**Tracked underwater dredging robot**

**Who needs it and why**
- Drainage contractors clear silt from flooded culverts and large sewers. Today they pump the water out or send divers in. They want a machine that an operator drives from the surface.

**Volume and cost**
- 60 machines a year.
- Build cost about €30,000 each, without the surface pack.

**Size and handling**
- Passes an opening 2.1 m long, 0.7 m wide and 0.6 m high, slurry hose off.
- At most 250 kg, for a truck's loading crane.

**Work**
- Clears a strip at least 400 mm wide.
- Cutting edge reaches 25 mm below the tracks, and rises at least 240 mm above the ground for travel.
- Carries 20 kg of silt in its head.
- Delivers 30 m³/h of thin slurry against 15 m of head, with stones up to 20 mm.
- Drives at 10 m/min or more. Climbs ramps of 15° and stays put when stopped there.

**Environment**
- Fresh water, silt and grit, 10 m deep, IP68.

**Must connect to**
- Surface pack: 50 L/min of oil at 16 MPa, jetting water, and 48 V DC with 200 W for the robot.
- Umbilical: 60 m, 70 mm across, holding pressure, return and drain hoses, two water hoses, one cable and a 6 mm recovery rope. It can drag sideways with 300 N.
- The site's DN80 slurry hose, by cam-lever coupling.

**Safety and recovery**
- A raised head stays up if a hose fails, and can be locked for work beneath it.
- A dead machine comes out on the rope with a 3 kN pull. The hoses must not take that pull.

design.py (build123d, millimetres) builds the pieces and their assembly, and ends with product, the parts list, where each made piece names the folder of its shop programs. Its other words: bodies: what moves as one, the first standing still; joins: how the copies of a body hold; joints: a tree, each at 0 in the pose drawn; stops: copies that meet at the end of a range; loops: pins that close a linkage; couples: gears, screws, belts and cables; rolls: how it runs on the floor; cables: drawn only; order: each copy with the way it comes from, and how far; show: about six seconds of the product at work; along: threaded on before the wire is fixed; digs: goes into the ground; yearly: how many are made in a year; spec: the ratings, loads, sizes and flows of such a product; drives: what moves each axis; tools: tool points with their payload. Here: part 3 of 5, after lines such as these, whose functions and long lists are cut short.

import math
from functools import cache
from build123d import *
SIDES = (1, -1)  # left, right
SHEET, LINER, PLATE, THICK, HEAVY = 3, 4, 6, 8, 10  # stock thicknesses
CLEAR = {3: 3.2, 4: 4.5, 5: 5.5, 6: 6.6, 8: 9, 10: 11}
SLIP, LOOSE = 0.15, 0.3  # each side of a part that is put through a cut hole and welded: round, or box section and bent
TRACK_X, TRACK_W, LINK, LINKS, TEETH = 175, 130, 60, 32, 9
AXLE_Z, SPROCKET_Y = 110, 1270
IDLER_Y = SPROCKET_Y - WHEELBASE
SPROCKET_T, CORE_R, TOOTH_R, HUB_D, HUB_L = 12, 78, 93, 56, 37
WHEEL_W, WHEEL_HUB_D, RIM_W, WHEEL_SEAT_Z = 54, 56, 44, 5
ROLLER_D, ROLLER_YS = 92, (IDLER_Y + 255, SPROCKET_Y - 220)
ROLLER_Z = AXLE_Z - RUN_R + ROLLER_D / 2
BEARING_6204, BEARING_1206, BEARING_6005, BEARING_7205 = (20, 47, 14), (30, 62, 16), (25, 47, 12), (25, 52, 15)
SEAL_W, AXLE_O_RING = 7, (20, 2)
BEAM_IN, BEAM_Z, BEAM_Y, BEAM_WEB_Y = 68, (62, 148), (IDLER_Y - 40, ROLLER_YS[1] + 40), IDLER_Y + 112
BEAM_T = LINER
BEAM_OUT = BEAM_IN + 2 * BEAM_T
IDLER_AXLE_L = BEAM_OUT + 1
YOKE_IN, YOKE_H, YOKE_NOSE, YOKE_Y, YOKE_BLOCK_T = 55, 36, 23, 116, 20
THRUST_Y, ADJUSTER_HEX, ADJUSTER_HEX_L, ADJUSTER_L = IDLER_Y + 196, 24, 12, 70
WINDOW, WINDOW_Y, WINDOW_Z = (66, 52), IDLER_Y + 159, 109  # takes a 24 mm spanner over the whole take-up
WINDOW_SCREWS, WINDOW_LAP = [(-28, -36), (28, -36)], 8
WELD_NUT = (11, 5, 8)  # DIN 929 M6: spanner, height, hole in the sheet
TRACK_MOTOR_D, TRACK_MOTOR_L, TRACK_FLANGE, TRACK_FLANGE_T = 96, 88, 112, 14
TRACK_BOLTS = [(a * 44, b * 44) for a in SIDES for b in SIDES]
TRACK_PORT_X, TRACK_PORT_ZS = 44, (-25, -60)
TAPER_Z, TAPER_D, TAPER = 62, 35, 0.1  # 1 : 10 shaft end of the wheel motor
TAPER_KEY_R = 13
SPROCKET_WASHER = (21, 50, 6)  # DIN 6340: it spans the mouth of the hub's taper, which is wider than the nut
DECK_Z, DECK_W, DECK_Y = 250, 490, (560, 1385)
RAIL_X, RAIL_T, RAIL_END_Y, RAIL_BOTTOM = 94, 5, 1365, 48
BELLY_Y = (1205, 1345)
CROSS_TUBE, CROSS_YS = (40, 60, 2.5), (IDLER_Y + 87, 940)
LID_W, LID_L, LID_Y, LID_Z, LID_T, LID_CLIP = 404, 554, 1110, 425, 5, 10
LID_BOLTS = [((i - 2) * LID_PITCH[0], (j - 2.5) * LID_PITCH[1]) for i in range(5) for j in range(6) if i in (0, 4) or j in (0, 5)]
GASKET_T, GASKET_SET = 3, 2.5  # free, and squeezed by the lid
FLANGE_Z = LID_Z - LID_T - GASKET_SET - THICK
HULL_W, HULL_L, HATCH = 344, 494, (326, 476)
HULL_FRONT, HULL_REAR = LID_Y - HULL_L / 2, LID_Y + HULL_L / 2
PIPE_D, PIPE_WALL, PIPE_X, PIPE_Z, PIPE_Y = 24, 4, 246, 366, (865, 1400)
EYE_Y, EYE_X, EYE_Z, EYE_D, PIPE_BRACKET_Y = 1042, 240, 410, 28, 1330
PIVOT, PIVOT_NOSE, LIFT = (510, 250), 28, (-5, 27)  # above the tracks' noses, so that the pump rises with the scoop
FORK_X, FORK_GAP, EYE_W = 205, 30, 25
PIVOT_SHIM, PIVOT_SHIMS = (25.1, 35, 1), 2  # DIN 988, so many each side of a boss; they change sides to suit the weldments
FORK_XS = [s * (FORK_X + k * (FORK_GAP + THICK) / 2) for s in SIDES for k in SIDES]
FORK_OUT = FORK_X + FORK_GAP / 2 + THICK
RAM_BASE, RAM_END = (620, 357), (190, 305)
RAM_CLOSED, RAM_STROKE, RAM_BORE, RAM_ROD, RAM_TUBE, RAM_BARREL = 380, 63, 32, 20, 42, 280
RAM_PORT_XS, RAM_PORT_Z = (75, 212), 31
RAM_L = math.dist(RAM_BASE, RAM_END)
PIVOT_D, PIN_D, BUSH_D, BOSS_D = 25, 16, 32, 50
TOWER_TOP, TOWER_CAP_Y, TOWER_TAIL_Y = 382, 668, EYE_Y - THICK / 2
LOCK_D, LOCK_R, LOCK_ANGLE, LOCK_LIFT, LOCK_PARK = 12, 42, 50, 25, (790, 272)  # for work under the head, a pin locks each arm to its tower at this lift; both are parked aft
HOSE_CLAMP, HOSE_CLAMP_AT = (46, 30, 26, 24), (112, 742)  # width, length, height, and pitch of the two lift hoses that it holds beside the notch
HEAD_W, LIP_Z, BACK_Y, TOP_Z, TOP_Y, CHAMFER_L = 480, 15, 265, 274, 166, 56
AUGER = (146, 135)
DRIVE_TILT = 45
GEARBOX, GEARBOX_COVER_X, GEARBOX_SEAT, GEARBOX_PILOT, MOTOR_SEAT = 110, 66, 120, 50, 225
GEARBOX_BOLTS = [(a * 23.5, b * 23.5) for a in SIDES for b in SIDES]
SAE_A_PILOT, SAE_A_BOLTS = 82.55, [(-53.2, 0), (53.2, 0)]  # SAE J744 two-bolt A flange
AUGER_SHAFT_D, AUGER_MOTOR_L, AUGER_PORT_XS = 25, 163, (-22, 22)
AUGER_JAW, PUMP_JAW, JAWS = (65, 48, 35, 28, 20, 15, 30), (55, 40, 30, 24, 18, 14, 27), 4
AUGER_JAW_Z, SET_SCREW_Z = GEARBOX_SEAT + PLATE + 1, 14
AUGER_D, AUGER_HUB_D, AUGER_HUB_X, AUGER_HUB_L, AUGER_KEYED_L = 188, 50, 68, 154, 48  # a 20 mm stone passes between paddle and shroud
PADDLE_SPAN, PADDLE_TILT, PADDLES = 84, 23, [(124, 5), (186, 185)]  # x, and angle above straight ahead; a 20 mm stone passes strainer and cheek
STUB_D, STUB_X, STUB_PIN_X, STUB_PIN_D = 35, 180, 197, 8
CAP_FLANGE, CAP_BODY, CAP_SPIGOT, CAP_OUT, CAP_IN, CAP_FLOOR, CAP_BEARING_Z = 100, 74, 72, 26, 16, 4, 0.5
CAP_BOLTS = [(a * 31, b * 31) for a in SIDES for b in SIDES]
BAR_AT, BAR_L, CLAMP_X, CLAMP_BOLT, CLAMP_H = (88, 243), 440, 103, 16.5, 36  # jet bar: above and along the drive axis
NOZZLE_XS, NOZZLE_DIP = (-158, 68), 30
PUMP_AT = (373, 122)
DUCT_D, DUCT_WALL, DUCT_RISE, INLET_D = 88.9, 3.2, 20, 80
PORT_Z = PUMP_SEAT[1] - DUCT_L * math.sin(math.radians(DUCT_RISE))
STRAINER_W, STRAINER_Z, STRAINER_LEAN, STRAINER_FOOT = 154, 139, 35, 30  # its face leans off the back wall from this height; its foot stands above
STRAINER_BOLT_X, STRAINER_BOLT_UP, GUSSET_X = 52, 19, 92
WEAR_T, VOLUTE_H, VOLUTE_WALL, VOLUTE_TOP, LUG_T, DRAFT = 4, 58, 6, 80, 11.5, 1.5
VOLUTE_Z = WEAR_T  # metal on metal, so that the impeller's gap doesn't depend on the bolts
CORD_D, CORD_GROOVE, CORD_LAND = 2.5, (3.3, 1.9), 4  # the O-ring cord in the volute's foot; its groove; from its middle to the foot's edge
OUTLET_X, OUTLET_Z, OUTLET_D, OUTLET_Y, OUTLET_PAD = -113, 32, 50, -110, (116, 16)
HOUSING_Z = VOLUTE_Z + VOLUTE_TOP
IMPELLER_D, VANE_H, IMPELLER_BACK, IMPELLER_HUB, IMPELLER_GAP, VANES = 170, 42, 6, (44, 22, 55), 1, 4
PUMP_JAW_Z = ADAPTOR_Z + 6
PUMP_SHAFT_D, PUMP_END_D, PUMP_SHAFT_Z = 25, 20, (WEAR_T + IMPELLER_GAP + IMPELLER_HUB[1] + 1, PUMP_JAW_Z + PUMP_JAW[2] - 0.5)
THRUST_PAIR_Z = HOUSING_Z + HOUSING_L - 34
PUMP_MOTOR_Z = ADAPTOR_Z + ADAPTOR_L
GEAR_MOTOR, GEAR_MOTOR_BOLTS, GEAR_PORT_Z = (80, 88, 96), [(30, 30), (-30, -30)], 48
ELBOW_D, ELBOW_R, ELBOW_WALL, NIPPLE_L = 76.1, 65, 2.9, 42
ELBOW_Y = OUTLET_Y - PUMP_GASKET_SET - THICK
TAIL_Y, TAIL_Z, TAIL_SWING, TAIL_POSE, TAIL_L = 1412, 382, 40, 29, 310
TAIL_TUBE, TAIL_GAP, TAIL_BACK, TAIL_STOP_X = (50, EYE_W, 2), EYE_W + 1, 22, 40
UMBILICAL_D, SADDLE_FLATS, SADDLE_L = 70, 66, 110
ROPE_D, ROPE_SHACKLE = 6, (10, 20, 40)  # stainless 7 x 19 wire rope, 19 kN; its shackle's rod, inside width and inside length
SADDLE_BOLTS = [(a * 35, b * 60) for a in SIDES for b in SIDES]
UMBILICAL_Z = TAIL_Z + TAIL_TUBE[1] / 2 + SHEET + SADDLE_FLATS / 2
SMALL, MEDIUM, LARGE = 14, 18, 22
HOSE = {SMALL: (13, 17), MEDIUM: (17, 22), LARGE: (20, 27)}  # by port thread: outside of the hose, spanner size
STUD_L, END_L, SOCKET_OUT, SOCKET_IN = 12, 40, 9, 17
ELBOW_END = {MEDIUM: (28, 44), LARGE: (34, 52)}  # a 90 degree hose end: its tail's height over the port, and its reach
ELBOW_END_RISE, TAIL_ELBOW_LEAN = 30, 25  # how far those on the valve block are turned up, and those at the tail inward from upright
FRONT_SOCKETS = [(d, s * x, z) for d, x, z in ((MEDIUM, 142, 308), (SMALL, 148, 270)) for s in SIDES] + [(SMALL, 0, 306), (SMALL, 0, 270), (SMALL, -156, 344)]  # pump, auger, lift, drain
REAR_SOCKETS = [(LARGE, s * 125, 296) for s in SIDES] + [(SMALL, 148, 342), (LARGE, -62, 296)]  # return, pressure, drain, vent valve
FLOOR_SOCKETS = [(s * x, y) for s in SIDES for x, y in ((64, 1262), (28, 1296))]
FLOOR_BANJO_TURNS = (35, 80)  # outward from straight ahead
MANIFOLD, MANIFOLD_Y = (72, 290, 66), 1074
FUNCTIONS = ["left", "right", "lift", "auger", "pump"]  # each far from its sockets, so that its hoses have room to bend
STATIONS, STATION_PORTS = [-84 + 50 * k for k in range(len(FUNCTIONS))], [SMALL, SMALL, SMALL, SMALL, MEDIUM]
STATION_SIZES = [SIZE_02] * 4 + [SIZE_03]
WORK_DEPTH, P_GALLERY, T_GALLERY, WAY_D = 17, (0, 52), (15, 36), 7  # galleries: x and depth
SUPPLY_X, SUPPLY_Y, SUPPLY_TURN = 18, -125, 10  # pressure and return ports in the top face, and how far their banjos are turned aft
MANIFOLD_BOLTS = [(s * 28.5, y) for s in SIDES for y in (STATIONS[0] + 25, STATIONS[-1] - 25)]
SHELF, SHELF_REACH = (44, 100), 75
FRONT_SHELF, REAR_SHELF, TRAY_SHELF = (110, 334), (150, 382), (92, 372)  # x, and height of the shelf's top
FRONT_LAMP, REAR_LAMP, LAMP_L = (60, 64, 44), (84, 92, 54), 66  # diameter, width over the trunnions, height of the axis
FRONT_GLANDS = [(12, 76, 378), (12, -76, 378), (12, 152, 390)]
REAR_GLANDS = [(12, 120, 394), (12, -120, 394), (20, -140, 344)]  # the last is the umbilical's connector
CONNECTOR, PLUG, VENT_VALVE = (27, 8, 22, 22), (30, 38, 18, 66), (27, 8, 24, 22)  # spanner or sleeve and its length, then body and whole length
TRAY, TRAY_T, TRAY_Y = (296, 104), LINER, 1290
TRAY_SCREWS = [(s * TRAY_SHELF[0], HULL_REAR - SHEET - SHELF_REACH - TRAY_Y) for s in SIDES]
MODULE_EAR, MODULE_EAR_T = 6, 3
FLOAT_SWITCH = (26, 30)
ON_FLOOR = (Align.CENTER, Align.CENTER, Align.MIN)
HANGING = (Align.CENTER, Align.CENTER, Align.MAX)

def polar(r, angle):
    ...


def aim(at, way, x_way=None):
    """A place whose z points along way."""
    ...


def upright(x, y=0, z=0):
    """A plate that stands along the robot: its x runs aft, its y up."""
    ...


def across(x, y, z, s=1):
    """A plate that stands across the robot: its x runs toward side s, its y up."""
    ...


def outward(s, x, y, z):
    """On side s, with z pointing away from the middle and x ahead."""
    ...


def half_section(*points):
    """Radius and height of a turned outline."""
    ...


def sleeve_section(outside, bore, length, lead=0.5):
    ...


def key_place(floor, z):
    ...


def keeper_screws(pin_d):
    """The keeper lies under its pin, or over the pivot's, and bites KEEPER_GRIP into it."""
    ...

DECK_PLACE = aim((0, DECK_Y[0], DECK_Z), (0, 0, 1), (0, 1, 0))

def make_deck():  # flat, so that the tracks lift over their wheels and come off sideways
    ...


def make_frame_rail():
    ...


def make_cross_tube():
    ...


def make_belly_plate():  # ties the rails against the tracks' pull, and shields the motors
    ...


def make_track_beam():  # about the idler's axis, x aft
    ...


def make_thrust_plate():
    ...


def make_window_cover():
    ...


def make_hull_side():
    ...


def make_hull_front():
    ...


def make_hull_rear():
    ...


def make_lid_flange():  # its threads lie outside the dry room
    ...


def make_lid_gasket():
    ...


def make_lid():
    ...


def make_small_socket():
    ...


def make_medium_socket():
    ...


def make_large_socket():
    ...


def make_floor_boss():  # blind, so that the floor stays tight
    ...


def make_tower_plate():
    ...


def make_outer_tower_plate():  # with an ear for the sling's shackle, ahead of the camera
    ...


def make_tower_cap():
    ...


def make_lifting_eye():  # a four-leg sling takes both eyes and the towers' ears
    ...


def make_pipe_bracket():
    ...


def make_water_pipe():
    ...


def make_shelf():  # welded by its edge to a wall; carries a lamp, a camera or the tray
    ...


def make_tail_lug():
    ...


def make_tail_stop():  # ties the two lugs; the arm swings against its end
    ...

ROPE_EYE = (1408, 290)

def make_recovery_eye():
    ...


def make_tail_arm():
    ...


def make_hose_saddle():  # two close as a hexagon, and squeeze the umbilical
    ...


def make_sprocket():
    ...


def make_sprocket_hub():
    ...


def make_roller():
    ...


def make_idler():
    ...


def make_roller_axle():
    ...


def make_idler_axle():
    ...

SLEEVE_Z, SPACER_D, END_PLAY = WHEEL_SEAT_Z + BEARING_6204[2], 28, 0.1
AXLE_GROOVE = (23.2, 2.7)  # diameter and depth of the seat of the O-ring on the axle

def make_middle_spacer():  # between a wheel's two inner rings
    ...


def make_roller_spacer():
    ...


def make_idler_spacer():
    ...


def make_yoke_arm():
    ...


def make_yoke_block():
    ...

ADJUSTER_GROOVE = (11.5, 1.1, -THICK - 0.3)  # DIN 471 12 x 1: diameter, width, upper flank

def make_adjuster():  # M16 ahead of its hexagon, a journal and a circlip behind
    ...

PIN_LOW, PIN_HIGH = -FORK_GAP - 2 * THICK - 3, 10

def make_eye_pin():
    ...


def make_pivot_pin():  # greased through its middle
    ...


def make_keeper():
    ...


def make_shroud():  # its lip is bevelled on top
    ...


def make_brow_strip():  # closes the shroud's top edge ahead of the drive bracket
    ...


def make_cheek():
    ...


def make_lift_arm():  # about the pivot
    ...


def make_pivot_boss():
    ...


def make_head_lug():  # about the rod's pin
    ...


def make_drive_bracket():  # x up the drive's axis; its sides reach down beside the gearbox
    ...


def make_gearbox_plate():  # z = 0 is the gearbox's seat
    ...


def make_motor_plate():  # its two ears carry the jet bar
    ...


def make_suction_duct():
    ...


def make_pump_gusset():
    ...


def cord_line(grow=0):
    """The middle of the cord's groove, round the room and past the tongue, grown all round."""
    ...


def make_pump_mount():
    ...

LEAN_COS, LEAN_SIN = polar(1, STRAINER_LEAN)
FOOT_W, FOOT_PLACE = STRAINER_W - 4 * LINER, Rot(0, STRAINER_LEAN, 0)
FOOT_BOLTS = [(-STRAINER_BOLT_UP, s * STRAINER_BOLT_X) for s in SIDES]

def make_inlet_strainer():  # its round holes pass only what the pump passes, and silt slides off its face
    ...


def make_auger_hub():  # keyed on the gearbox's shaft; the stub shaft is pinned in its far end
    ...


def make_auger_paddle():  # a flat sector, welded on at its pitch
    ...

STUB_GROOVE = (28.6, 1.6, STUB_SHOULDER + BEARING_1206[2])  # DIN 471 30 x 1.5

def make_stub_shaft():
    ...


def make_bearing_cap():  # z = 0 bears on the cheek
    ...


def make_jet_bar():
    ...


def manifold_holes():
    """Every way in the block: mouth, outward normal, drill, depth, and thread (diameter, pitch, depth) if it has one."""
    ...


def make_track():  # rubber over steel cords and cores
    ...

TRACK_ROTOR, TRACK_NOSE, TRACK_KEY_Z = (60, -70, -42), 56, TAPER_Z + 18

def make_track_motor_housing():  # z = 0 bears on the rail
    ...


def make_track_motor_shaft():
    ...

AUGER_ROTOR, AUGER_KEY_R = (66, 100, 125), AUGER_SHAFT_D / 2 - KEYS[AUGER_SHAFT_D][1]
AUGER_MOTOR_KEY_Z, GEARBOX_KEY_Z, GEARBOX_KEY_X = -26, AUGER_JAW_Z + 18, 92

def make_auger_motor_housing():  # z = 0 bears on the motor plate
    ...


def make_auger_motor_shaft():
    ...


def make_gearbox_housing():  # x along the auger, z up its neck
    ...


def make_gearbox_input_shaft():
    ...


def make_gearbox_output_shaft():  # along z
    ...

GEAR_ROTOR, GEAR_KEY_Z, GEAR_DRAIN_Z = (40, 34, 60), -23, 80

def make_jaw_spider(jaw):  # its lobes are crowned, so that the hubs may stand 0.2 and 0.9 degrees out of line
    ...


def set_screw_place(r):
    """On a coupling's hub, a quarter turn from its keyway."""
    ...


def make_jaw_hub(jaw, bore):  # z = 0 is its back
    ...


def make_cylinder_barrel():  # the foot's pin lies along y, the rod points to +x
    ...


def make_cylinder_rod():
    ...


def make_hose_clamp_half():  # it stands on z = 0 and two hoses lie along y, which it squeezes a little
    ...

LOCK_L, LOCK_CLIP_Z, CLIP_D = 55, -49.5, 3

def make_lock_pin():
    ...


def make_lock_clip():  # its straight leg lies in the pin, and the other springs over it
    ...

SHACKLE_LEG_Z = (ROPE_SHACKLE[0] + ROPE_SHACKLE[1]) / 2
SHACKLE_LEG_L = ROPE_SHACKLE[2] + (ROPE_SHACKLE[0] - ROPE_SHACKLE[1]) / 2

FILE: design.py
def make_shackle_bow():  # about its pin, with the crown toward +x; the lower eye is tapped
    rod = ROPE_SHACKLE[0]
    with BuildPart() as bow:
        with BuildLine(Plane.XZ):
            Line((0, -SHACKLE_LEG_Z), (SHACKLE_LEG_L, -SHACKLE_LEG_Z))
            RadiusArc((SHACKLE_LEG_L, -SHACKLE_LEG_Z), (SHACKLE_LEG_L, SHACKLE_LEG_Z), -SHACKLE_LEG_Z)
            Line((SHACKLE_LEG_L, SHACKLE_LEG_Z), (0, SHACKLE_LEG_Z))
        with BuildSketch(Plane.YZ):
            with Locations((0, -SHACKLE_LEG_Z)):
                Circle(rod / 2)
        sweep()
        for s, hole in zip(SIDES, (CLEAR[rod], rod)):
            with Locations((0, 0, s * SHACKLE_LEG_Z)):
                Cylinder(rod, rod + 1)
                Cylinder(hole / 2, rod + 1, mode=Mode.SUBTRACT)
    return bow.part


SHACKLE_OUT = SHACKLE_LEG_Z + (ROPE_SHACKLE[0] + 1) / 2


def make_shackle_pin():
    rod = ROPE_SHACKLE[0]
    with BuildPart() as pin:
        Cylinder(rod / 2, 2 * SHACKLE_OUT)
        with Locations((0, 0, SHACKLE_OUT)):
            Cylinder(0.8 * rod, 3, align=ON_FLOOR)
        with BuildSketch(Plane.XZ):
            with Locations((0, SHACKLE_OUT + 9)):
                Circle(0.7 * rod)
                Circle(2, mode=Mode.SUBTRACT)  # for the seizing wire
        extrude(amount=2, both=True)
    return pin.part


def make_nozzle():
    with BuildPart() as nozzle:
        revolve(half_section((0, -5), (5, -5), (5, 0), (6, 0), (6, 30), (7.5, 30), (7.5, 42), (5, 48), (0, 48)), Axis.Z)
        with BuildSketch():
            RegularPolygon(7, 6, major_radius=False)
        extrude(amount=10)
        Hole(1.5)
    return nozzle.part


def ferrule(thread, start, end):
    """The crimped sleeve of a hose end along z, with the mouth that takes the hose."""
    r = HOSE[thread][0] / 2
    with BuildPart() as sleeve:
        revolve(half_section((0, start), (r - 1, start), (r - 1, end - 26), (r + 2, end - 26), (r + 2, end - 1), (r + 1.5, end), (r + 0.2, end), (r + 0.2, end - 6), (0, end - 6)), Axis.Z)
    return sleeve.part


def hose_stud(thread):
    with BuildPart() as stud:
        Cylinder(thread / 2, STUD_L, align=HANGING)
        with BuildSketch():
            RegularPolygon(HOSE[thread][1] / 2, 6, major_radius=False)
        extrude(amount=9)
    return stud.part


def make_hose_end(thread):  # swivel stud, ISO 9974 port; the hose leaves along z
    with BuildPart() as end:
        add(hose_stud(thread))
        add(ferrule(thread, 0, END_L))
        Hole(thread / 4)
    return end.part


def make_elbow_hose_end(thread):  # swivel stud and bent tube; the hose leaves along x
    (high, reach), r = ELBOW_END[thread], HOSE[thread][0] / 2 - 1
    bend = high - 12
    with BuildPart() as end:
        with BuildSketch(Plane.XY.offset(high - bend)):
            Circle(r)
            Circle(thread / 4, mode=Mode.SUBTRACT)
        revolve(axis=Axis((bend, 0, high - bend), (0, 1, 0)), revolution_arc=90)
        with BuildPart() as stud:
            add(hose_stud(thread))
            Cylinder(r, high - bend, align=ON_FLOOR)
            Hole(thread / 4)
        with Locations(aim((0, 0, high), (1, 0, 0))):
            add(ferrule(thread, bend, reach))
    return end.part


TEE_END = (19, 40)  # height of its two tails over the port, and their reach


def make_tee_hose_end():
    high, reach = TEE_END
    with BuildPart() as end:
        add(hose_stud(SMALL))
        with Locations((0, 0, high)):
            Box(20, 16, 20)
        with Locations(*[aim((0, 0, high), (s, 0, 0)) for s in SIDES]):
            add(ferrule(SMALL, 0, reach))
            Cylinder(SMALL / 5, reach, align=ON_FLOOR, mode=Mode.SUBTRACT)
        with Locations((0, 0, high + 3)):
            Cylinder(SMALL / 4, 40, align=HANGING, mode=Mode.SUBTRACT)
    return end.part


def banjo_mouth(thread):
    """Where the hose leaves a banjo: along x, and above the port's face."""
    return HOSE[thread][1] / 2 + 32, HOSE[thread][0] / 2 + 3


def make_banjo(thread, head=6):  # hollow bolt through a ring with a hose tail
    (reach, high), flats = banjo_mouth(thread), HOSE[thread][1]
    with BuildPart() as banjo:
        Cylinder(thread / 2, STUD_L, align=HANGING)
        Cylinder(flats / 2 + 2, 2 * high, align=ON_FLOOR)
        with BuildSketch(Plane.XY.offset(2 * high)):
            RegularPolygon(flats / 2, 6, major_radius=False)
        extrude(amount=head)
        with Locations(aim((0, 0, high), (1, 0, 0))):
            add(ferrule(thread, 0, reach))
            Cylinder(thread / 5, reach, align=ON_FLOOR, mode=Mode.SUBTRACT)
        with Locations((0, 0, high + 3)):
            Cylinder(thread / 4, 40, align=HANGING, mode=Mode.SUBTRACT)
    return banjo.part


def make_sandwich_valve(size, cartridges=SIDES):
    long, wide, high = size["sandwich"]
    with BuildPart() as valve:
        with BuildSketch():
            Rectangle(long, wide)
            with Locations(*size["screws"]):
                Circle(CLEAR[5] / 2, mode=Mode.SUBTRACT)
            with Locations(*size["ports"].values()):
                Circle(size["way"] / 2, mode=Mode.SUBTRACT)
        extrude(amount=high)
        for s in cartridges:
            with BuildSketch(Plane.YZ.offset(s * long / 2)):
                with Locations((0, 0.6 * high)):
                    RegularPolygon(wide // 4, 6, major_radius=False)
            extrude(amount=s * 8)
    return valve.part


def make_solenoid_valve(size):
    high, (coil, reach) = size["body"][2], size["coil"]
    with BuildPart() as valve:
        Box(*size["body"], align=ON_FLOOR)
        with Locations((0, 0, high / 2)):
            Cylinder(coil / 2, 2 * (reach - 14), rotation=(0, 90, 0))
            Cylinder(0.3 * coil, 2 * reach, rotation=(0, 90, 0))
        with Locations(*[(x, y, high) for x, y in size["screws"]]):
            CounterBoreHole(CLEAR[5] / 2, 4.75, high - size["grip"])
        with Locations(*size["ports"].values()):
            Cylinder(size["way"] / 2, high / 3, align=ON_FLOOR, mode=Mode.SUBTRACT)
    return valve.part


LAMP_LEAD = (-LAMP_L / 2 - 5, 14)


def make_lamp_housing(lamp):  # looks along +x; its trunnions lie along y
    r, gap, end = lamp[0] / 2, lamp[1], LAMP_L / 2
    with BuildPart() as housing:
        with BuildSketch(Plane.XY):
            Polygon((-end, 0), (-end, r - 8), (8 - end, r - 2), (end - 14, r - 2), (end - 14, r), (end, r), (end, r - 5), (end - 6, r - 5), (end - 6, 0), align=None)
        revolve(axis=Axis.X)
        with Locations((LAMP_LEAD[0], 0, 0)):  # the lead leaves sideways from an angled gland
            Cylinder(7, 12, rotation=(0, 90, 0))
            Cylinder(4.5, LAMP_LEAD[1], rotation=(-90, 0, 0), align=ON_FLOOR)
        Cylinder(7, gap, rotation=(90, 0, 0))
        with Locations(*[aim((0, s * gap / 2, 0), (0, s, 0)) for s in SIDES]):
            Cylinder(3, 10, align=HANGING, mode=Mode.SUBTRACT)
    return housing.part


def make_lamp_glass(lamp):
    with BuildPart() as glass:
        with BuildSketch(Plane.YZ.offset(LAMP_L / 2 - 6)):
            Circle(lamp[0] / 2 - 5)
        extrude(amount=4)
    return glass.part


def make_camera_housing(lamp):  # the lamp's shell with a sun hood
    with BuildPart() as housing:
        add(make_lamp_housing(lamp))
        with BuildSketch(Plane.YZ.offset(LAMP_L / 2)):
            Circle(lamp[0] / 2)
            Circle(lamp[0] / 2 - 2, mode=Mode.SUBTRACT)
        extrude(amount=6)
    return housing.part


def make_module(size):  # a potted case with two ears
    with BuildPart() as module:
        Box(*size, align=ON_FLOOR)
        with BuildSketch():
            RectangleRounded(24, size[1] + 4 * MODULE_EAR, 3)
            with GridLocations(0, size[1] + 2 * MODULE_EAR, 1, 2):
                Circle(CLEAR[4] / 2, mode=Mode.SUBTRACT)
        extrude(amount=MODULE_EAR_T)
    return module.part


def make_leak_probe():  # a float in a slotted cage
    d, high = FLOAT_SWITCH
    with BuildPart() as probe:
        Cylinder(d / 2, high, align=ON_FLOOR)
        chamfer(probe.edges().group_by(Axis.Z)[-1], 2)
        with PolarLocations(d / 2, 4):
            Box(4, 5, high - 8, align=ON_FLOOR, mode=Mode.SUBTRACT)
    return probe.part


def bulkhead_fitting(thread, stud, sizes):
    flats, hexagon, body, length = sizes
    with BuildPart() as fitting:
        Cylinder(thread / 2, stud, align=HANGING)
        Cylinder(body / 2, length, align=ON_FLOOR)
        chamfer(fitting.edges().group_by(Axis.Z)[-1], 1)
        with BuildSketch():
            RegularPolygon(flats / 2, 6, major_radius=False)
        extrude(amount=hexagon)
    return fitting.part


def make_vent_valve():  # a sprung poppet that opens outward; its knob is pulled before the lid is undone
    with BuildPart() as valve:
        add(bulkhead_fitting(LARGE, STUD_L, VENT_VALVE))
        top = VENT_VALVE[3]
        revolve(half_section((0, top), (3, top), (3, top + 5), (8, top + 5), (8, top + 9), (0, top + 9)), Axis.Z)
        Cylinder(7, STUD_L, align=HANGING, mode=Mode.SUBTRACT)
    return valve.part


def make_supply_connector():
    return bulkhead_fitting(REAR_GLANDS[-1][0], 8, CONNECTOR)


def make_supply_plug():  # moulded on the umbilical's cable; its sleeve screws on the connector
    (sleeve, sleeve_l, body, length), (_, hexagon, nose, nose_end) = PLUG, CONNECTOR
    with BuildPart() as plug:
        revolve(half_section((nose / 2, hexagon + 2), (sleeve / 2, hexagon + 2), (sleeve / 2, sleeve_l), (body / 2, sleeve_l), (body / 2 - 2, length), (0, length), (0, nose_end), (nose / 2, nose_end)), Axis.Z)
    return plug.part


# ---- Standard parts

GLAND = (12, 14, 19, 7)  # thread, spanner, height, cable way


def make_gland():
    thread, flats, high, way = GLAND
    with BuildPart() as gland:
        Cylinder(thread / 2, 8, align=HANGING)
        Cylinder(flats / 2 - 0.5, high, align=ON_FLOOR)
        fillet(gland.edges().group_by(Axis.Z)[-1], 2.5)
        for z, h in ((0, 4.6), (6, 7)):
            with BuildSketch(Plane.XY.offset(z)):
                RegularPolygon(flats / 2, 6, major_radius=False)
            extrude(amount=h)
        Hole(way / 2)
    return gland.part


SPANNER = {6: 10, 8: 13, 10: 16, 16: 24, 20: 30}


def make_hex_bolt(d, length):
    with BuildPart() as bolt:
        Cylinder(d / 2, length, align=HANGING)
        chamfer(bolt.edges().group_by(Axis.Z)[0], 0.6)
        with BuildSketch():
            RegularPolygon(SPANNER[d] / 2, 6, major_radius=False)
        extrude(amount={6: 4, 8: 5.3, 10: 6.4}[d])
    return bolt.part


def make_cap_screw(d, length):
    head, key = {3: (5.5, 2.5), 4: (7, 3), 5: (8.5, 4), 6: (10, 5), 8: (13, 6), 10: (16, 8)}[d]
    with BuildPart() as screw:
        Cylinder(d / 2, length, align=HANGING)
        chamfer(screw.edges().group_by(Axis.Z)[0], d / 10)
        Cylinder(head / 2, d, align=ON_FLOOR)
        with BuildSketch(Plane.XY.offset(d)):
            RegularPolygon(key / 2, 6, major_radius=False)
        extrude(amount=-0.55 * d, mode=Mode.SUBTRACT)
    return screw.part


def make_nut(d, high, flats=None, collar=0):
    with BuildPart() as nut:
        with BuildSketch():
            RegularPolygon((flats or SPANNER[d]) / 2, 6, major_radius=False)
        extrude(amount=high)
        if collar:
            Cylinder(SPANNER[d] / 2 - 0.5, high + collar, align=ON_FLOOR)
        Hole(d / 2)
    return nut.part


def make_weld_nut():  # its pilot lies in the sheet's hole
    flats, high, hole = WELD_NUT
    with BuildPart() as nut:
        with BuildSketch():
            RegularPolygon(flats / 2, 6, major_radius=False)
        extrude(amount=high)
        Cylinder(hole / 2 - 0.1, 0.75, align=HANGING)
        Hole(3)
    return nut.part


def make_ring(bore, outside, high):
    with BuildPart() as ring:
        Cylinder(outside / 2, high, align=ON_FLOOR)
        Hole(bore / 2)
    return ring.part


def make_bush(bore, outside, length):
    with BuildPart() as bush:
        revolve(sleeve_section(outside, bore, length, 0.6), Axis.Z)
    return bush.part


def make_inner_ring(bore, outside, width):
    with BuildPart() as ring:
        revolve(sleeve_section(bore + 0.32 * (outside - bore), bore, width, 0.3), Axis.Z)
    return ring.part


def make_outer_ring(bore, outside, width):  # with its balls and shields
    with BuildPart() as ring:
        revolve(sleeve_section(outside, bore + 0.68 * (outside - bore), width, 0.3), Axis.Z)
        with Locations((0, 0, 0.5)):
            add(make_ring(bore + 0.32 * (outside - bore) + 0.1, outside - 2, width - 1))
    return ring.part


def make_lip_seal(shaft, outside):  # z = 0 looks at the bearing; the open side looks at the water, which presses the lip shut
    r, rim = shaft / 2, outside / 2
    with BuildPart() as seal:
        revolve(half_section((r, 0.3), (r + 1.5, 0), (rim - 0.5, 0), (rim, 0.7), (rim, SEAL_W - 0.7), (rim - 0.5, SEAL_W), (rim - 2.5, SEAL_W), (rim - 2.5, 2), (r + 2.2, 2),
                             (r + 2.6, 6.5), (r + 1.5, 6.5), (r, 5), (r + 1.4, 2), (r, 0.8)), Axis.Z)
    return seal.part


def make_o_ring(bore, cord):
    with BuildPart() as ring:
        Torus((bore + cord) / 2, cord / 2)
    return ring.part


def make_volute_cord():
    path = cord_line().wire()
    with BuildPart() as cord:
        with BuildSketch(Plane(origin=path @ 0, z_dir=path % 0)):
            Circle(CORD_D / 2)
        sweep(path=path)
    return cord.part


def make_circlip(groove, t, wide):
    with BuildPart() as clip:
        with BuildSketch():
            Circle(groove / 2 + wide)
            Circle(groove / 2, mode=Mode.SUBTRACT)
            Rectangle(3.5, groove, align=(Align.CENTER, Align.MAX), mode=Mode.SUBTRACT)
        extrude(amount=t)
    return clip.part


def make_key(width, high, length):
    with BuildPart() as key:
        with BuildSketch():
            SlotOverall(length, width)
        extrude(amount=high)
        chamfer(key.edges().filter_by(Plane.XY), 0.3)
    return key.part


def make_spring_pin():
    with BuildPart() as pin:
        Cylinder(STUB_PIN_D / 2, AUGER_HUB_D)
        chamfer(pin.edges().filter_by(GeomType.CIRCLE), 0.7)
        Hole(STUB_PIN_D / 2 - 1.5)
        Box(1, STUB_PIN_D, AUGER_HUB_D, align=(Align.CENTER, Align.MAX, Align.CENTER), mode=Mode.SUBTRACT)
    return pin.part


def make_plug(d, length):
    with BuildPart() as plug:
        Cylinder(d / 2, length, align=HANGING)
        with BuildSketch():
            RegularPolygon(d / 4, 6, major_radius=False)
        extrude(amount=-length / 2, mode=Mode.SUBTRACT)
    return plug.part


def make_set_screw():
    with BuildPart() as screw:
        Cylinder(3, 8, align=HANGING)
        chamfer(screw.edges().group_by(Axis.Z)[0], 0.6)
        with BuildSketch():
            RegularPolygon(1.5, 6, major_radius=False)
        extrude(amount=-3.1, mode=Mode.SUBTRACT)
    return screw.part


def make_grease_nipple():
    with BuildPart() as nipple:
        revolve(half_section((0, -5.5), (2.4, -5.5), (3, -4.9), (3, 3), (2.45, 4.4), (2.45, 5.8), (3.25, 6.8), (3.25, 7.9), (1.6, 10.5), (0, 10.5)), Axis.Z)
        with BuildSketch():
            RegularPolygon(3.5, 6, major_radius=False, rotation=30)
        extrude(amount=3)
        with Locations((0, 0, 10.5)):
            Cylinder(1, 1, mode=Mode.SUBTRACT)
        with Locations((0, 0, 9.6)):
            Sphere(0.9)  # the ball that closes it
        with Locations((0, 0, 3)):
            Cylinder(1.25, 8.5, align=HANGING, mode=Mode.SUBTRACT)
    return nipple.part


def make_round_nut():  # KM5
    with BuildPart() as nut:
        revolve(half_section((12.5, 0), (16, 0), (19, 2), (19, 7), (12.5, 7)), Axis.Z)
        with PolarLocations(19, 4):
            Box(4, 5, 14, mode=Mode.SUBTRACT)
    return nut.part


# ---- Where things stand

HERE, FLIP = Location(), Rot(180, 0, 0)
ENDS = (HERE, FLIP)
UP, DOWN, AHEAD, AFT = (0, 0, 1), (0, 0, -1), (0, -1, 0), (0, 1, 0)
UP_DRIVE = (0, *polar(1, 90 - DRIVE_TILT))


def lifted(z):
    return Pos(0, 0, z)


DRIVE = Pos(0, *AUGER) * Rot(-DRIVE_TILT, 0, 0)
AUGER_MOTOR = DRIVE * lifted(MOTOR_SEAT)
GEARBOX_OUTPUT = outward(1, 0, *AUGER)
BAR = aim((DRIVE * Pos(0, -BAR_AT[0], BAR_AT[1])).position, (1, 0, 0), (0, *polar(1, 180 + NOZZLE_DIP)))
PUMP = Pos(0, *PUMP_AT) * Rot(-DRIVE_TILT, 0, 0)
VOLUTE, HOUSING, PUMP_MOTOR = (PUMP * lifted(z) for z in (VOLUTE_Z, HOUSING_Z, PUMP_MOTOR_Z))
IMPELLER = PUMP * lifted(WEAR_T + IMPELLER_GAP)
OUTLET = VOLUTE * aim((OUTLET_X, OUTLET_Y, OUTLET_Z), AHEAD, (1, 0, 0))
NIPPLE = VOLUTE * Pos(OUTLET_X, ELBOW_Y - ELBOW_R, OUTLET_Z + ELBOW_R)
IMPELLER_NOSE = PUMP * lifted(PUMP_SHAFT_Z[0] - 1) * FLIP
RAM_WAY = Vector(0, RAM_END[0] - RAM_BASE[0], RAM_END[1] - RAM_BASE[1]).normalized()
RAMS = [aim((s * FORK_X, *RAM_BASE), (0, RAM_WAY.Z, -RAM_WAY.Y), RAM_WAY) for s in SIDES]
TAIL = Pos(0, TAIL_Y, TAIL_Z) * Rot(0, 0, 90 + TAIL_POSE)
SADDLE = TAIL * Pos(TAIL_L, 0, UMBILICAL_Z - TAIL_Z)
TRACK_MOTORS = [outward(s, RAIL_X, SPROCKET_Y, AXLE_Z) for s in SIDES]
ROLLERS = [outward(s, TRACK_X, y, ROLLER_Z) for s in SIDES for y in ROLLER_YS]
IDLERS = [outward(s, TRACK_X, IDLER_Y, AXLE_Z) for s in SIDES]
AXLE_ENDS = [wheel * end * lifted(length / 2) for wheels, length in ((ROLLERS, BEAM_OUT), (IDLERS, IDLER_AXLE_L)) for wheel in wheels for end in ENDS]
ADJUSTERS = [aim((s * TRACK_X, THRUST_Y - THICK / 2, AXLE_Z), AHEAD, (1, 0, 0)) for s in SIDES]
LOCK_NUT_Y = IDLER_Y + YOKE_Y + YOKE_BLOCK_T
CAPS = [outward(s, HEAD_W / 2, *AUGER) for s in SIDES]
# Each pin's place on the fork's outer face, and its diameter
PINS = [(aim((s * FORK_OUT, *at), (s, 0, 0), (0, s, 0)), d) for at, d in ((PIVOT, PIVOT_D), (RAM_BASE, PIN_D), (RAM_END, PIN_D)) for s in SIDES] + [(Pos(0, TAIL_Y, TAIL_Z + TAIL_GAP / 2 + THICK), PIN_D)]
PIVOT_SHIM_PLACES = [outward(s, FORK_X, *PIVOT) * end * lifted(EYE_W / 2 + k * PIVOT_SHIM[2]) for s in SIDES for end in ENDS for k in range(PIVOT_SHIMS)]
SHELVES = ([Pos(s * FRONT_SHELF[0], HULL_FRONT - SHELF_REACH, FRONT_SHELF[1]) for s in SIDES] + [Pos(s * REAR_SHELF[0], HULL_REAR + SHELF_REACH, REAR_SHELF[1]) * Rot(0, 0, 180) for s in SIDES]
           + [Pos(x, TRAY_Y + y, TRAY_SHELF[1]) for x, y in TRAY_SCREWS])
TOWER_CAPS = [Pos(s * FORK_X, TOWER_CAP_Y, TOWER_TOP + THICK) for s in SIDES]
# Two front lamps, the front camera, the rear camera and the rear lamp: each stirrup's foot, and its size
STIRRUPS = [(place * Rot(0, 0, -90), lamp) for places, lamp in ((SHELVES[:2] + TOWER_CAPS[:1], FRONT_LAMP), (SHELVES[2:4], REAR_LAMP)) for place in places]
EYES = [foot * lifted(lamp[2]) * end for (foot, lamp), end in zip(STIRRUPS, (FLIP, HERE, FLIP, HERE, FLIP))]  # each with its lead inboard
TRUNNION_BOLTS = [eye * aim((0, s * (lamp[1] / 2 + SHEET), 0), (0, s, 0)) for eye, (_, lamp) in zip(EYES, STIRRUPS) for s in SIDES]
AUGER_SPIDER, PUMP_SPIDER = (axis * lifted(z + jaw[2] + jaw[4] / 2) for axis, z, jaw in ((DRIVE, AUGER_JAW_Z, AUGER_JAW), (PUMP, PUMP_JAW_Z, PUMP_JAW)))
AUGER_JAW_HUBS, PUMP_JAW_HUBS = ([spider * end * lifted(-jaw[2] - jaw[4] / 2) for end in ENDS] for spider, jaw in ((AUGER_SPIDER, AUGER_JAW), (PUMP_SPIDER, PUMP_JAW)))
SET_SCREWS = [hub * set_screw_place(shaft / 2 + 8) for hubs, shaft in ((AUGER_JAW_HUBS, AUGER_SHAFT_D), (PUMP_JAW_HUBS[1:], PUMP_END_D)) for hub in hubs]
PUMP_SHAFT_TOP = PUMP_JAW_HUBS[0] * lifted(PUMP_JAW[2])
MANIFOLD_PLACE = Pos(0, MANIFOLD_Y, DECK_Z)
STACKS = [MANIFOLD_PLACE * Pos(0, y, MANIFOLD[2]) for y in STATIONS]

COMPENSATORS, VALVES = ([stack * lifted((size["sandwiches"] - k) * size["sandwich"][2]) for stack, size in zip(STACKS, STATION_SIZES)] for k in (1, 0))
TRAY_PLACE = Pos(0, TRAY_Y, TRAY_SHELF[1])
PROBE_AT = (100, 888, DECK_Z)
GLAND_PLACES = [(d, aim((x, HULL_FRONT, z), AHEAD)) for d, x, z in FRONT_GLANDS] + [(d, aim((x, HULL_REAR, z), AFT)) for d, x, z in REAR_GLANDS]
SOCKETS = ([(d, aim((x, HULL_FRONT, z), AHEAD, (1, 0, 0)), "Hull front-1") for d, x, z in FRONT_SOCKETS] + [(d, aim((x, HULL_REAR, z), AFT, UP), "Hull rear-1") for d, x, z in REAR_SOCKETS]
           + [(SMALL, aim((x, y, DECK_Z - SHEET), DOWN, AHEAD), "Deck-1") for x, y in FLOOR_SOCKETS])
SOCKET_LINES = ["pump B", "pump A", "auger B", "auger A", "lift B", "lift A", "drain front", "return", "pressure", "drain rear", "vent", "left B", "right B", "left A", "right A"]
VENT = SOCKETS[SOCKET_LINES.index("vent")][1] * lifted(SOCKET_OUT)
SUPPLY = GLAND_PLACES[-1][1]
UMBILICAL_POINTS = [(-257, 1832, 399, "tail"), (-352, 1880, 315, "tail"), (-432, 1858, 205, "tail"), (-474, 1786, 121, "tail"), (-488, 1637, 55),
                    (-500, 1433, 40), (-496, 1042, 38), (-508, 727, 40), (-500, 380, 38), (-442, 29, 40)]
UMBILICAL_END = (-414, -148, UMBILICAL_D / 2)
TIES = [(5, 180, 0), (7, 80, 65), (9, 0, 0), (11, -50, 0)]  # the umbilical's point, counted from the sleeve's end; where the head lies; the uncut tail
JET_HOSE_TIE = (-100, 35)


def paddle_place(s, x, angle):
    """Its outer edge leads, so that it sweeps silt to the middle."""
    sweep = Vector(0, *polar(1, 270 - angle))
    along, lean = polar(1, PADDLE_TILT)
    return aim((s * x, *AUGER), Vector(s * along, 0, 0) - sweep * lean, (0, *polar(1, 180 - angle)))


def hose_ends():
    """Every hose end by its name: kind, thread, place and body."""
    ends = {}
    floor_turns = [s * turn for s in SIDES for turn in FLOOR_BANJO_TURNS]
    for line, (d, place, wall) in zip(SOCKET_LINES, SOCKETS):
        inside, outside = place * lifted(-SOCKET_IN) * FLIP, place * lifted(SOCKET_OUT)
        if wall == "Deck-1":
            ends |= {f"{line} inside": ("banjo", d, inside * Rot(0, 0, floor_turns.pop(0)), "frame"), f"{line} outside": ("banjo", d, outside, "frame")}
        elif "lift" in line:
            ends |= {f"{line} inside": ("banjo", d, inside * Rot(0, 0, 180 * ("A" in line)), "frame"), f"{line} outside": ("tee", d, outside, "frame")}
        elif line in ("return", "pressure"):  # these rise beside the tail's lugs and arch over its arm, in a bow that takes up the whole swing
            lean = math.copysign(TAIL_ELBOW_LEAN, -place.position.X)
            ends |= {f"{line} inside": ("hose end", d, inside, "frame"), f"{line} outside": ("elbow", d, outside * Rot(0, 0, lean), "frame")}
        elif line != "vent":
            ends |= {f"{line} inside": ("hose end", d, inside, "frame"), f"{line} outside": ("hose end", d, outside, "frame")}
    for function, y, d in zip(FUNCTIONS, STATIONS, STATION_PORTS):
        for s, line in zip(SIDES, "BA"):
            port = MANIFOLD_PLACE * outward(s, MANIFOLD[0] / 2, y, MANIFOLD[2] - WORK_DEPTH)
            ends[f"{function} {line} valve"] = ("elbow", d, port * Rot(0, 0, -s * ELBOW_END_RISE), "frame") if d == MEDIUM else ("hose end", d, port, "frame")
    for s, line in zip(SIDES, ("return", "pressure")):
        ends[f"{line} valve"] = ("banjo", LARGE, MANIFOLD_PLACE * aim((s * SUPPLY_X, SUPPLY_Y, MANIFOLD[2]), UP, (*polar(s, s * SUPPLY_TURN), 0)), "frame")
    for s, side, motor, ram in zip(SIDES, ("left", "right"), TRACK_MOTORS, RAMS):
        for line, z in zip("BA"[::s], TRACK_PORT_ZS):
            ends[f"{side} {line} motor"] = ("hose end", SMALL, motor * aim((TRACK_PORT_X, 0, z), (1, 0, 0)), "frame")
        for line, kind, x, turn in zip("AB", ("banjo", "burst valve"), RAM_PORT_XS, (32, 16)):  # the rod's side carries the head
            ends[f"{side} cylinder {line}"] = (kind, SMALL, ram * Pos(x, 0, RAM_PORT_Z) * Rot(0, 0, 180 + s * turn), f"{side} barrel")
        for name, y, way in (("front", PIPE_Y[0], AHEAD), ("rear", PIPE_Y[1], AFT)):
            ends[f"{side} pipe {name}"] = ("hose end", MEDIUM, aim((s * PIPE_X, y, PIPE_Z), way), "frame")
        ends[f"{side} jet bar"] = ("banjo", MEDIUM, aim((BAR * lifted(s * BAR_L / 2)).position, (s, 0, 0), (0, *polar(1, 18))), "head")
    for s, line, x in zip(SIDES, "BA", AUGER_PORT_XS[::-1]):
        ends[f"auger {line} motor"] = ("banjo", SMALL, AUGER_MOTOR * Pos(x, 0, AUGER_MOTOR_L) * Rot(0, 0, 90 - s * 38), "head")
        ends[f"pump {line} motor"] = ("banjo", MEDIUM, PUMP_MOTOR * aim((s * GEAR_MOTOR[0] / 2, 0, GEAR_PORT_Z), (s, 0, 0), (0, -3, -2)), "head")  # turned clear of the slurry hose
    ends["drain motor"] = ("banjo", SMALL, PUMP_MOTOR * aim((0, -GEAR_MOTOR[1] / 2, GEAR_DRAIN_Z), AHEAD, (-2, 0, -1)), "head")
    return ends


HOSE_ENDS = hose_ends()
SIZE_NAMES = {SMALL: "Small", MEDIUM: "Medium", LARGE: "Large"}
PLUGS = [(thread[0], MANIFOLD_PLACE * aim(mouth, normal)) for mouth, normal, _, depth, thread in manifold_holes() if thread and depth > MANIFOLD[0] / 2]


def ends_of(kind, thread):
    return {name: place for name, (k, d, place, _) in HOSE_ENDS.items() if (k, d) == (kind, thread)}


def sized(places, d):
    return [entry[1] for entry in places if entry[0] == d]


def copies(shape, places):
    return [place * shape for place in places]


def pattern(places, spots, z=0):
    return [place * Pos(x, y, z) for place in places for x, y in spots]


WHEEL_SIDES = [wheel * end for wheel in ROLLERS + IDLERS for end in ENDS]
COVERS = [aim((s * (TRACK_X + BEAM_OUT / 2 + SHEET / 2), WINDOW_Y, WINDOW_Z), (s, 0, 0), (0, s, 0)) for s in SIDES]
STRAINER = aim((0, BACK_Y - 2 * LINER, STRAINER_Z), (0, -LEAN_COS, LEAN_SIN), (0, -LEAN_SIN, -LEAN_COS))
STRAINER_BOLTS = pattern([STRAINER * FOOT_PLACE], FOOT_BOLTS)
HOSE_CLAMPS = [Pos(s * HOSE_CLAMP_AT[0], HOSE_CLAMP_AT[1], DECK_Z) for s in SIDES]
WELD_NUTS = [place * FLIP for place in pattern(COVERS, WINDOW_SCREWS, -SHEET / 2 - BEAM_T) + [bolt * lifted(-2 * LINER) for bolt in STRAINER_BOLTS] + [clamp * lifted(-SHEET) for clamp in HOSE_CLAMPS]]
SHACKLE_PLACE = upright(0, ROPE_EYE[0] + (EYE_D - ROPE_SHACKLE[0]) / 2, ROPE_EYE[1])
LOCK_PIN_PLACES = [outward(s, FORK_OUT, LOCK_PARK[0], LOCK_PARK[1] - LOOSE) for s in SIDES]
LOCK_CLIP_PLACES = [place * lifted(LOCK_CLIP_Z) * end for place, end in zip(LOCK_PIN_PLACES, (FLIP, HERE))]  # both spring over the top
AXLE_O_RINGS = [side * lifted((BEAM_IN if k < 8 else YOKE_IN) / 2 - END_PLAY - AXLE_GROOVE[1] / 2) for k, side in enumerate(WHEEL_SIDES)]
LID = Pos(0, LID_Y, LID_Z - LID_T)
CLAMPS = [DRIVE * Pos(s * CLAMP_X, -BAR_AT[0], BAR_AT[1]) for s in SIDES]
PUMP_BEARINGS = [PUMP * lifted(THRUST_PAIR_Z + k * BEARING_7205[2]) for k in range(2)]

if __name__ == "__main__":
    assembly = Compound(children=[
        DECK_PLACE * make_deck(),  # Deck-1
        *copies(make_frame_rail(), [upright(s * (RAIL_X - RAIL_T / 2), SPROCKET_Y, AXLE_Z) for s in SIDES]),  # Frame rail
        *copies(make_cross_tube(), [Pos(0, y, AXLE_Z) for y in CROSS_YS]),  # Cross tube
        Pos(0, sum(BELLY_Y) / 2, RAIL_BOTTOM) * make_belly_plate(),  # Belly plate-1
        *copies(make_track_beam(), [aim((s * TRACK_X, IDLER_Y, AXLE_Z), UP, AFT) for s in SIDES]),  # Track beam
        *copies(make_thrust_plate(), [across(s * TRACK_X, THRUST_Y, AXLE_Z) for s in SIDES]),  # Thrust plate
        *copies(make_hull_side(), [upright(s * (HULL_W - SHEET) / 2, LID_Y, DECK_Z) for s in SIDES]),  # Hull side
        across(0, HULL_FRONT + SHEET / 2, DECK_Z) * make_hull_front(),  # Hull front-1
        across(0, HULL_REAR - SHEET / 2, DECK_Z) * make_hull_rear(),  # Hull rear-1
        Pos(0, LID_Y, FLANGE_Z) * make_lid_flange(),  # Lid flange-1
        LID * lifted(-(GASKET_T + GASKET_SET) / 2) * make_lid_gasket(),  # Lid gasket-1
        LID * make_lid(),  # Lid-1
        *copies(make_cap_screw(8, 16), pattern([LID], LID_BOLTS, LID_T)),  # Lid screw
        *copies(make_small_socket(), sized(SOCKETS, SMALL)),  # Small socket
        *copies(make_medium_socket(), sized(SOCKETS, MEDIUM)),  # Medium socket
        *copies(make_large_socket(), sized(SOCKETS, LARGE)),  # Large socket
        *copies(make_floor_boss(), pattern([MANIFOLD_PLACE], MANIFOLD_BOLTS, -SHEET)),  # Floor boss
        *copies(make_tower_plate(), [upright(x, *PIVOT) for x in FORK_XS[1::2]]),  # Tower plate
        *copies(make_outer_tower_plate(), [upright(x, *PIVOT) for x in FORK_XS[::2]]),  # Outer tower plate
        *copies(make_tower_cap(), TOWER_CAPS),  # Tower cap
        *copies(make_lifting_eye(), [across(s * PIPE_X, EYE_Y, PIPE_Z, s) for s in SIDES]),  # Lifting eye
        *copies(make_pipe_bracket(), [across(s * PIPE_X, PIPE_BRACKET_Y, PIPE_Z, s) for s in SIDES]),  # Pipe bracket
        *copies(make_water_pipe(), [aim((s * PIPE_X, sum(PIPE_Y) / 2, PIPE_Z), AFT) for s in SIDES]),  # Water pipe
        *copies(make_shelf(), SHELVES),  # Shelf
        upright(0, *ROPE_EYE) * make_recovery_eye(),  # Recovery eye-1
        SHACKLE_PLACE * make_shackle_bow(),  # Rope shackle-1
        SHACKLE_PLACE * make_shackle_pin(),  # Rope shackle pin-1
        *copies(make_tail_lug(), [Pos(0, TAIL_Y, TAIL_Z - s * (TAIL_GAP + THICK) / 2) for s in SIDES]),  # Tail lug
        *copies(make_tail_stop(), [upright(s * (TAIL_STOP_X + PLATE / 2), HULL_REAR, TAIL_Z) for s in SIDES]),  # Tail stop
        TAIL * make_tail_arm(),  # Tail arm-1
        *copies(make_hose_saddle(), [SADDLE * FLIP, SADDLE]),  # Hose saddle
        *copies(make_hex_bolt(8, 20), pattern([SADDLE], SADDLE_BOLTS, SHEET)),  # Saddle bolt
        *copies(make_nut(8, 6.8, collar=2.4), pattern([SADDLE * FLIP], [(x, -y) for x, y in SADDLE_BOLTS], SHEET)),  # Saddle nut

        *copies(make_track(), [upright(s * TRACK_X, (SPROCKET_Y + IDLER_Y) / 2, AXLE_Z) for s in SIDES]),  # Rubber track
        *copies(make_track_motor_housing(), TRACK_MOTORS),  # Track motor
        *copies(make_track_motor_shaft(), TRACK_MOTORS),  # Track motor shaft
        *copies(make_hex_bolt(10, 35), pattern(TRACK_MOTORS, TRACK_BOLTS, TRACK_FLANGE_T)),  # Track motor bolt
        *copies(make_nut(10, 8.4, collar=3), [place * FLIP for place in pattern(TRACK_MOTORS, TRACK_BOLTS, -RAIL_T)]),  # Track motor nut
        *copies(make_sprocket_hub(), [motor * lifted(TAPER_Z) for motor in TRACK_MOTORS]),  # Sprocket hub
        *copies(make_sprocket(), [upright(s * TRACK_X, SPROCKET_Y, AXLE_Z) * Rot(0, 0, -90) for s in SIDES]),  # Sprocket
        *copies(make_ring(*SPROCKET_WASHER), [motor * lifted(TAPER_Z + HUB_L) for motor in TRACK_MOTORS]),  # Sprocket washer
        *copies(make_nut(20, 18), [motor * lifted(TAPER_Z + HUB_L + SPROCKET_WASHER[2]) for motor in TRACK_MOTORS]),  # Sprocket nut
        *copies(make_roller(), ROLLERS),  # Roller
        *copies(make_idler(), IDLERS),  # Idler
        *copies(make_roller_axle(), ROLLERS),  # Roller axle
        *copies(make_idler_axle(), IDLERS),  # Idler axle
        *copies(make_outer_ring(*BEARING_6204), [side * lifted(WHEEL_SEAT_Z) for side in WHEEL_SIDES]),  # Wheel bearing outer ring
        *copies(make_inner_ring(*BEARING_6204), [side * lifted(WHEEL_SEAT_Z) for side in WHEEL_SIDES]),  # Wheel bearing inner ring
        *copies(make_lip_seal(SPACER_D, BEARING_6204[1]), [side * lifted(WHEEL_W / 2 - 0.5 - SEAL_W) for side in WHEEL_SIDES]),  # Wheel seal
        *copies(make_middle_spacer(), [wheel * lifted(-WHEEL_SEAT_Z) for wheel in ROLLERS + IDLERS]),  # Middle spacer
        *copies(make_roller_spacer(), [side * lifted(SLEEVE_Z) for side in WHEEL_SIDES[:8]]),  # Roller spacer
        *copies(make_idler_spacer(), [side * lifted(SLEEVE_Z) for side in WHEEL_SIDES[8:]]),  # Idler spacer
        *copies(make_o_ring(*AXLE_O_RING), AXLE_O_RINGS),  # Axle O-ring
        *copies(make_ring(10.5, 30, 2.5), AXLE_ENDS),  # Axle washer
        *copies(make_hex_bolt(10, 20), [end * lifted(2.5) for end in AXLE_ENDS]),  # Axle bolt
        *copies(make_yoke_arm(), [upright(s * (TRACK_X + k * (YOKE_IN + PLATE) / 2), IDLER_Y, AXLE_Z) for s in SIDES for k in SIDES]),  # Yoke arm
        *copies(make_yoke_block(), [across(s * TRACK_X, LOCK_NUT_Y - YOKE_BLOCK_T / 2, AXLE_Z) for s in SIDES]),  # Yoke block
        *copies(make_adjuster(), ADJUSTERS),  # Adjuster
        *copies(make_nut(16, 8), [aim((s * TRACK_X, LOCK_NUT_Y, AXLE_Z), AFT) for s in SIDES]),  # Adjuster lock nut
        *copies(make_circlip(ADJUSTER_GROOVE[0], 1, 2), [place * lifted(ADJUSTER_GROOVE[2] - 1.05) for place in ADJUSTERS]),  # Adjuster circlip
        *copies(make_window_cover(), COVERS),  # Window cover

        Pos(0, *AUGER) * make_shroud(),  # Shroud-1
        Pos(0, TOP_Y, TOP_Z) * make_brow_strip(),  # Brow strip-1
        *copies(make_cheek(), [upright(s * (HEAD_W - PLATE) / 2, *AUGER) for s in SIDES]),  # Cheek
        *copies(make_lift_arm(), [upright(s * FORK_X, *PIVOT) for s in SIDES]),  # Lift arm
        *copies(make_pivot_boss(), [outward(s, FORK_X, *PIVOT) for s in SIDES]),  # Pivot boss
        *copies(make_bush(PIVOT_D, BUSH_D, EYE_W), [outward(s, FORK_X - EYE_W / 2, *PIVOT) for s in SIDES]),  # Pivot bush
        *copies(make_head_lug(), [upright(x, *RAM_END) for x in FORK_XS]),  # Head lug
        DRIVE * aim((0, 0, 0), AHEAD, UP) * make_drive_bracket(),  # Drive bracket-1
        DRIVE * lifted(GEARBOX_SEAT) * make_gearbox_plate(),  # Gearbox plate-1
        AUGER_MOTOR * make_motor_plate(),  # Motor plate-1
        aim((0, BACK_Y, PORT_Z), (1, 0, 0), (0, *polar(1, DUCT_RISE))) * make_suction_duct(),  # Suction duct-1
        *copies(make_pump_gusset(), [upright(s * GUSSET_X, BACK_Y, PORT_Z) for s in SIDES]),  # Pump gusset
        PUMP * lifted(-THICK) * make_pump_mount(),  # Pump mount-1
        STRAINER * make_inlet_strainer(),  # Inlet strainer-1
        *copies(make_cylinder_barrel(), RAMS),  # Lift cylinder
        *copies(make_cylinder_rod(), [ram * Pos(RAM_L - RAM_CLOSED, 0, 0) for ram in RAMS]),  # Lift cylinder rod
        *copies(make_pivot_pin(), [place for place, _ in PINS[:2]]),  # Pivot pin
        *copies(make_ring(*PIVOT_SHIM), PIVOT_SHIM_PLACES),  # Pivot shim
        *copies(make_grease_nipple(), [place * lifted(PIN_HIGH) for place, _ in PINS[:2]]),  # Grease nipple
        *copies(make_eye_pin(), [place for place, _ in PINS[2:]]),  # Eye pin
        *copies(make_keeper(), [place * Pos(0, keeper_screws(d)[0][1]) for place, d in PINS]),  # Keeper
        *copies(make_hex_bolt(6, 10), [screw for place, d in PINS for screw in pattern([place], keeper_screws(d), LINER)]),  # Keeper bolt
        *copies(make_weld_nut(), WELD_NUTS),  # Weld nut
        *copies(make_hex_bolt(6, 12), pattern(COVERS, WINDOW_SCREWS, SHEET / 2)),  # Cover bolt
        *copies(make_hex_bolt(6, 14), STRAINER_BOLTS),  # Strainer bolt
        *copies(make_lock_pin(), LOCK_PIN_PLACES),  # Lock pin
        *copies(make_lock_clip(), LOCK_CLIP_PLACES),  # Lock pin clip
        *copies(make_hose_clamp_half(), [clamp * lifted(HOSE_CLAMP[2] / 2) * end * lifted(-HOSE_CLAMP[2] / 2) for clamp in HOSE_CLAMPS for end in ENDS]),  # Hose clamp half
        *copies(make_hex_bolt(6, 35), [clamp * lifted(HOSE_CLAMP[2]) for clamp in HOSE_CLAMPS]),  # Hose clamp bolt

        DRIVE * make_gearbox_housing(),  # Gearbox-1
        DRIVE * make_gearbox_input_shaft(),  # Gearbox input shaft-1
        GEARBOX_OUTPUT * make_gearbox_output_shaft(),  # Gearbox output shaft-1
        *copies(make_cap_screw(8, 16), pattern([DRIVE], GEARBOX_BOLTS, GEARBOX_SEAT + PLATE)),  # Gearbox screw
        AUGER_MOTOR * make_auger_motor_housing(),  # Auger motor-1
        AUGER_MOTOR * make_auger_motor_shaft(),  # Auger motor shaft-1
        *copies(make_hex_bolt(10, 25), pattern([AUGER_MOTOR], SAE_A_BOLTS, 15)),  # Auger motor bolt
        *copies(make_jaw_hub(AUGER_JAW, AUGER_SHAFT_D), AUGER_JAW_HUBS),  # Auger coupling hub
        AUGER_SPIDER * make_jaw_spider(AUGER_JAW),  # Auger coupling spider-1
        *copies(make_set_screw(), SET_SCREWS),  # Set screw
        *copies(make_key(8, 7, 32), [motor * key_place(TAPER_KEY_R, TRACK_KEY_Z) for motor in TRACK_MOTORS]),  # Drive key
        *copies(make_key(8, 7, 32), [GEARBOX_OUTPUT * key_place(AUGER_KEY_R, s * GEARBOX_KEY_X) for s in SIDES]),  # Drive key
        *copies(make_key(8, 7, 32), [DRIVE * key_place(AUGER_KEY_R, z) for z in (GEARBOX_KEY_Z, MOTOR_SEAT + AUGER_MOTOR_KEY_Z)]),  # Drive key
        *copies(make_auger_hub(), [outward(s, AUGER_HUB_X, *AUGER) for s in SIDES]),  # Auger hub
        *copies(make_auger_paddle(), [paddle_place(s, *spot) for s in SIDES for spot in PADDLES]),  # Auger paddle
        *copies(make_stub_shaft(), [outward(s, STUB_X, *AUGER) for s in SIDES]),  # Stub shaft
        *copies(make_spring_pin(), [Pos(s * STUB_PIN_X, *AUGER) for s in SIDES]),  # Spring pin
        *copies(make_bearing_cap(), CAPS),  # Bearing cap
        *copies(make_outer_ring(*BEARING_1206), [cap * lifted(CAP_BEARING_Z) for cap in CAPS]),  # Auger bearing outer ring
        *copies(make_inner_ring(*BEARING_1206), [cap * lifted(CAP_BEARING_Z) for cap in CAPS]),  # Auger bearing inner ring
        *copies(make_circlip(STUB_GROOVE[0], 1.5, 3.5), [cap * lifted(CAP_BEARING_Z + BEARING_1206[2] + 0.05) for cap in CAPS]),  # Auger circlip
        *copies(make_lip_seal(STUB_D, BEARING_1206[1]), [cap * FLIP * lifted(k * (SEAL_W + 0.2) - SEAL_W) for cap in CAPS for k in (2, 1)]),  # Auger seal
        *copies(make_cap_screw(6, 14), pattern(CAPS, CAP_BOLTS, THICK)),  # Bearing cap screw
        BAR * make_jet_bar(),  # Jet bar-1
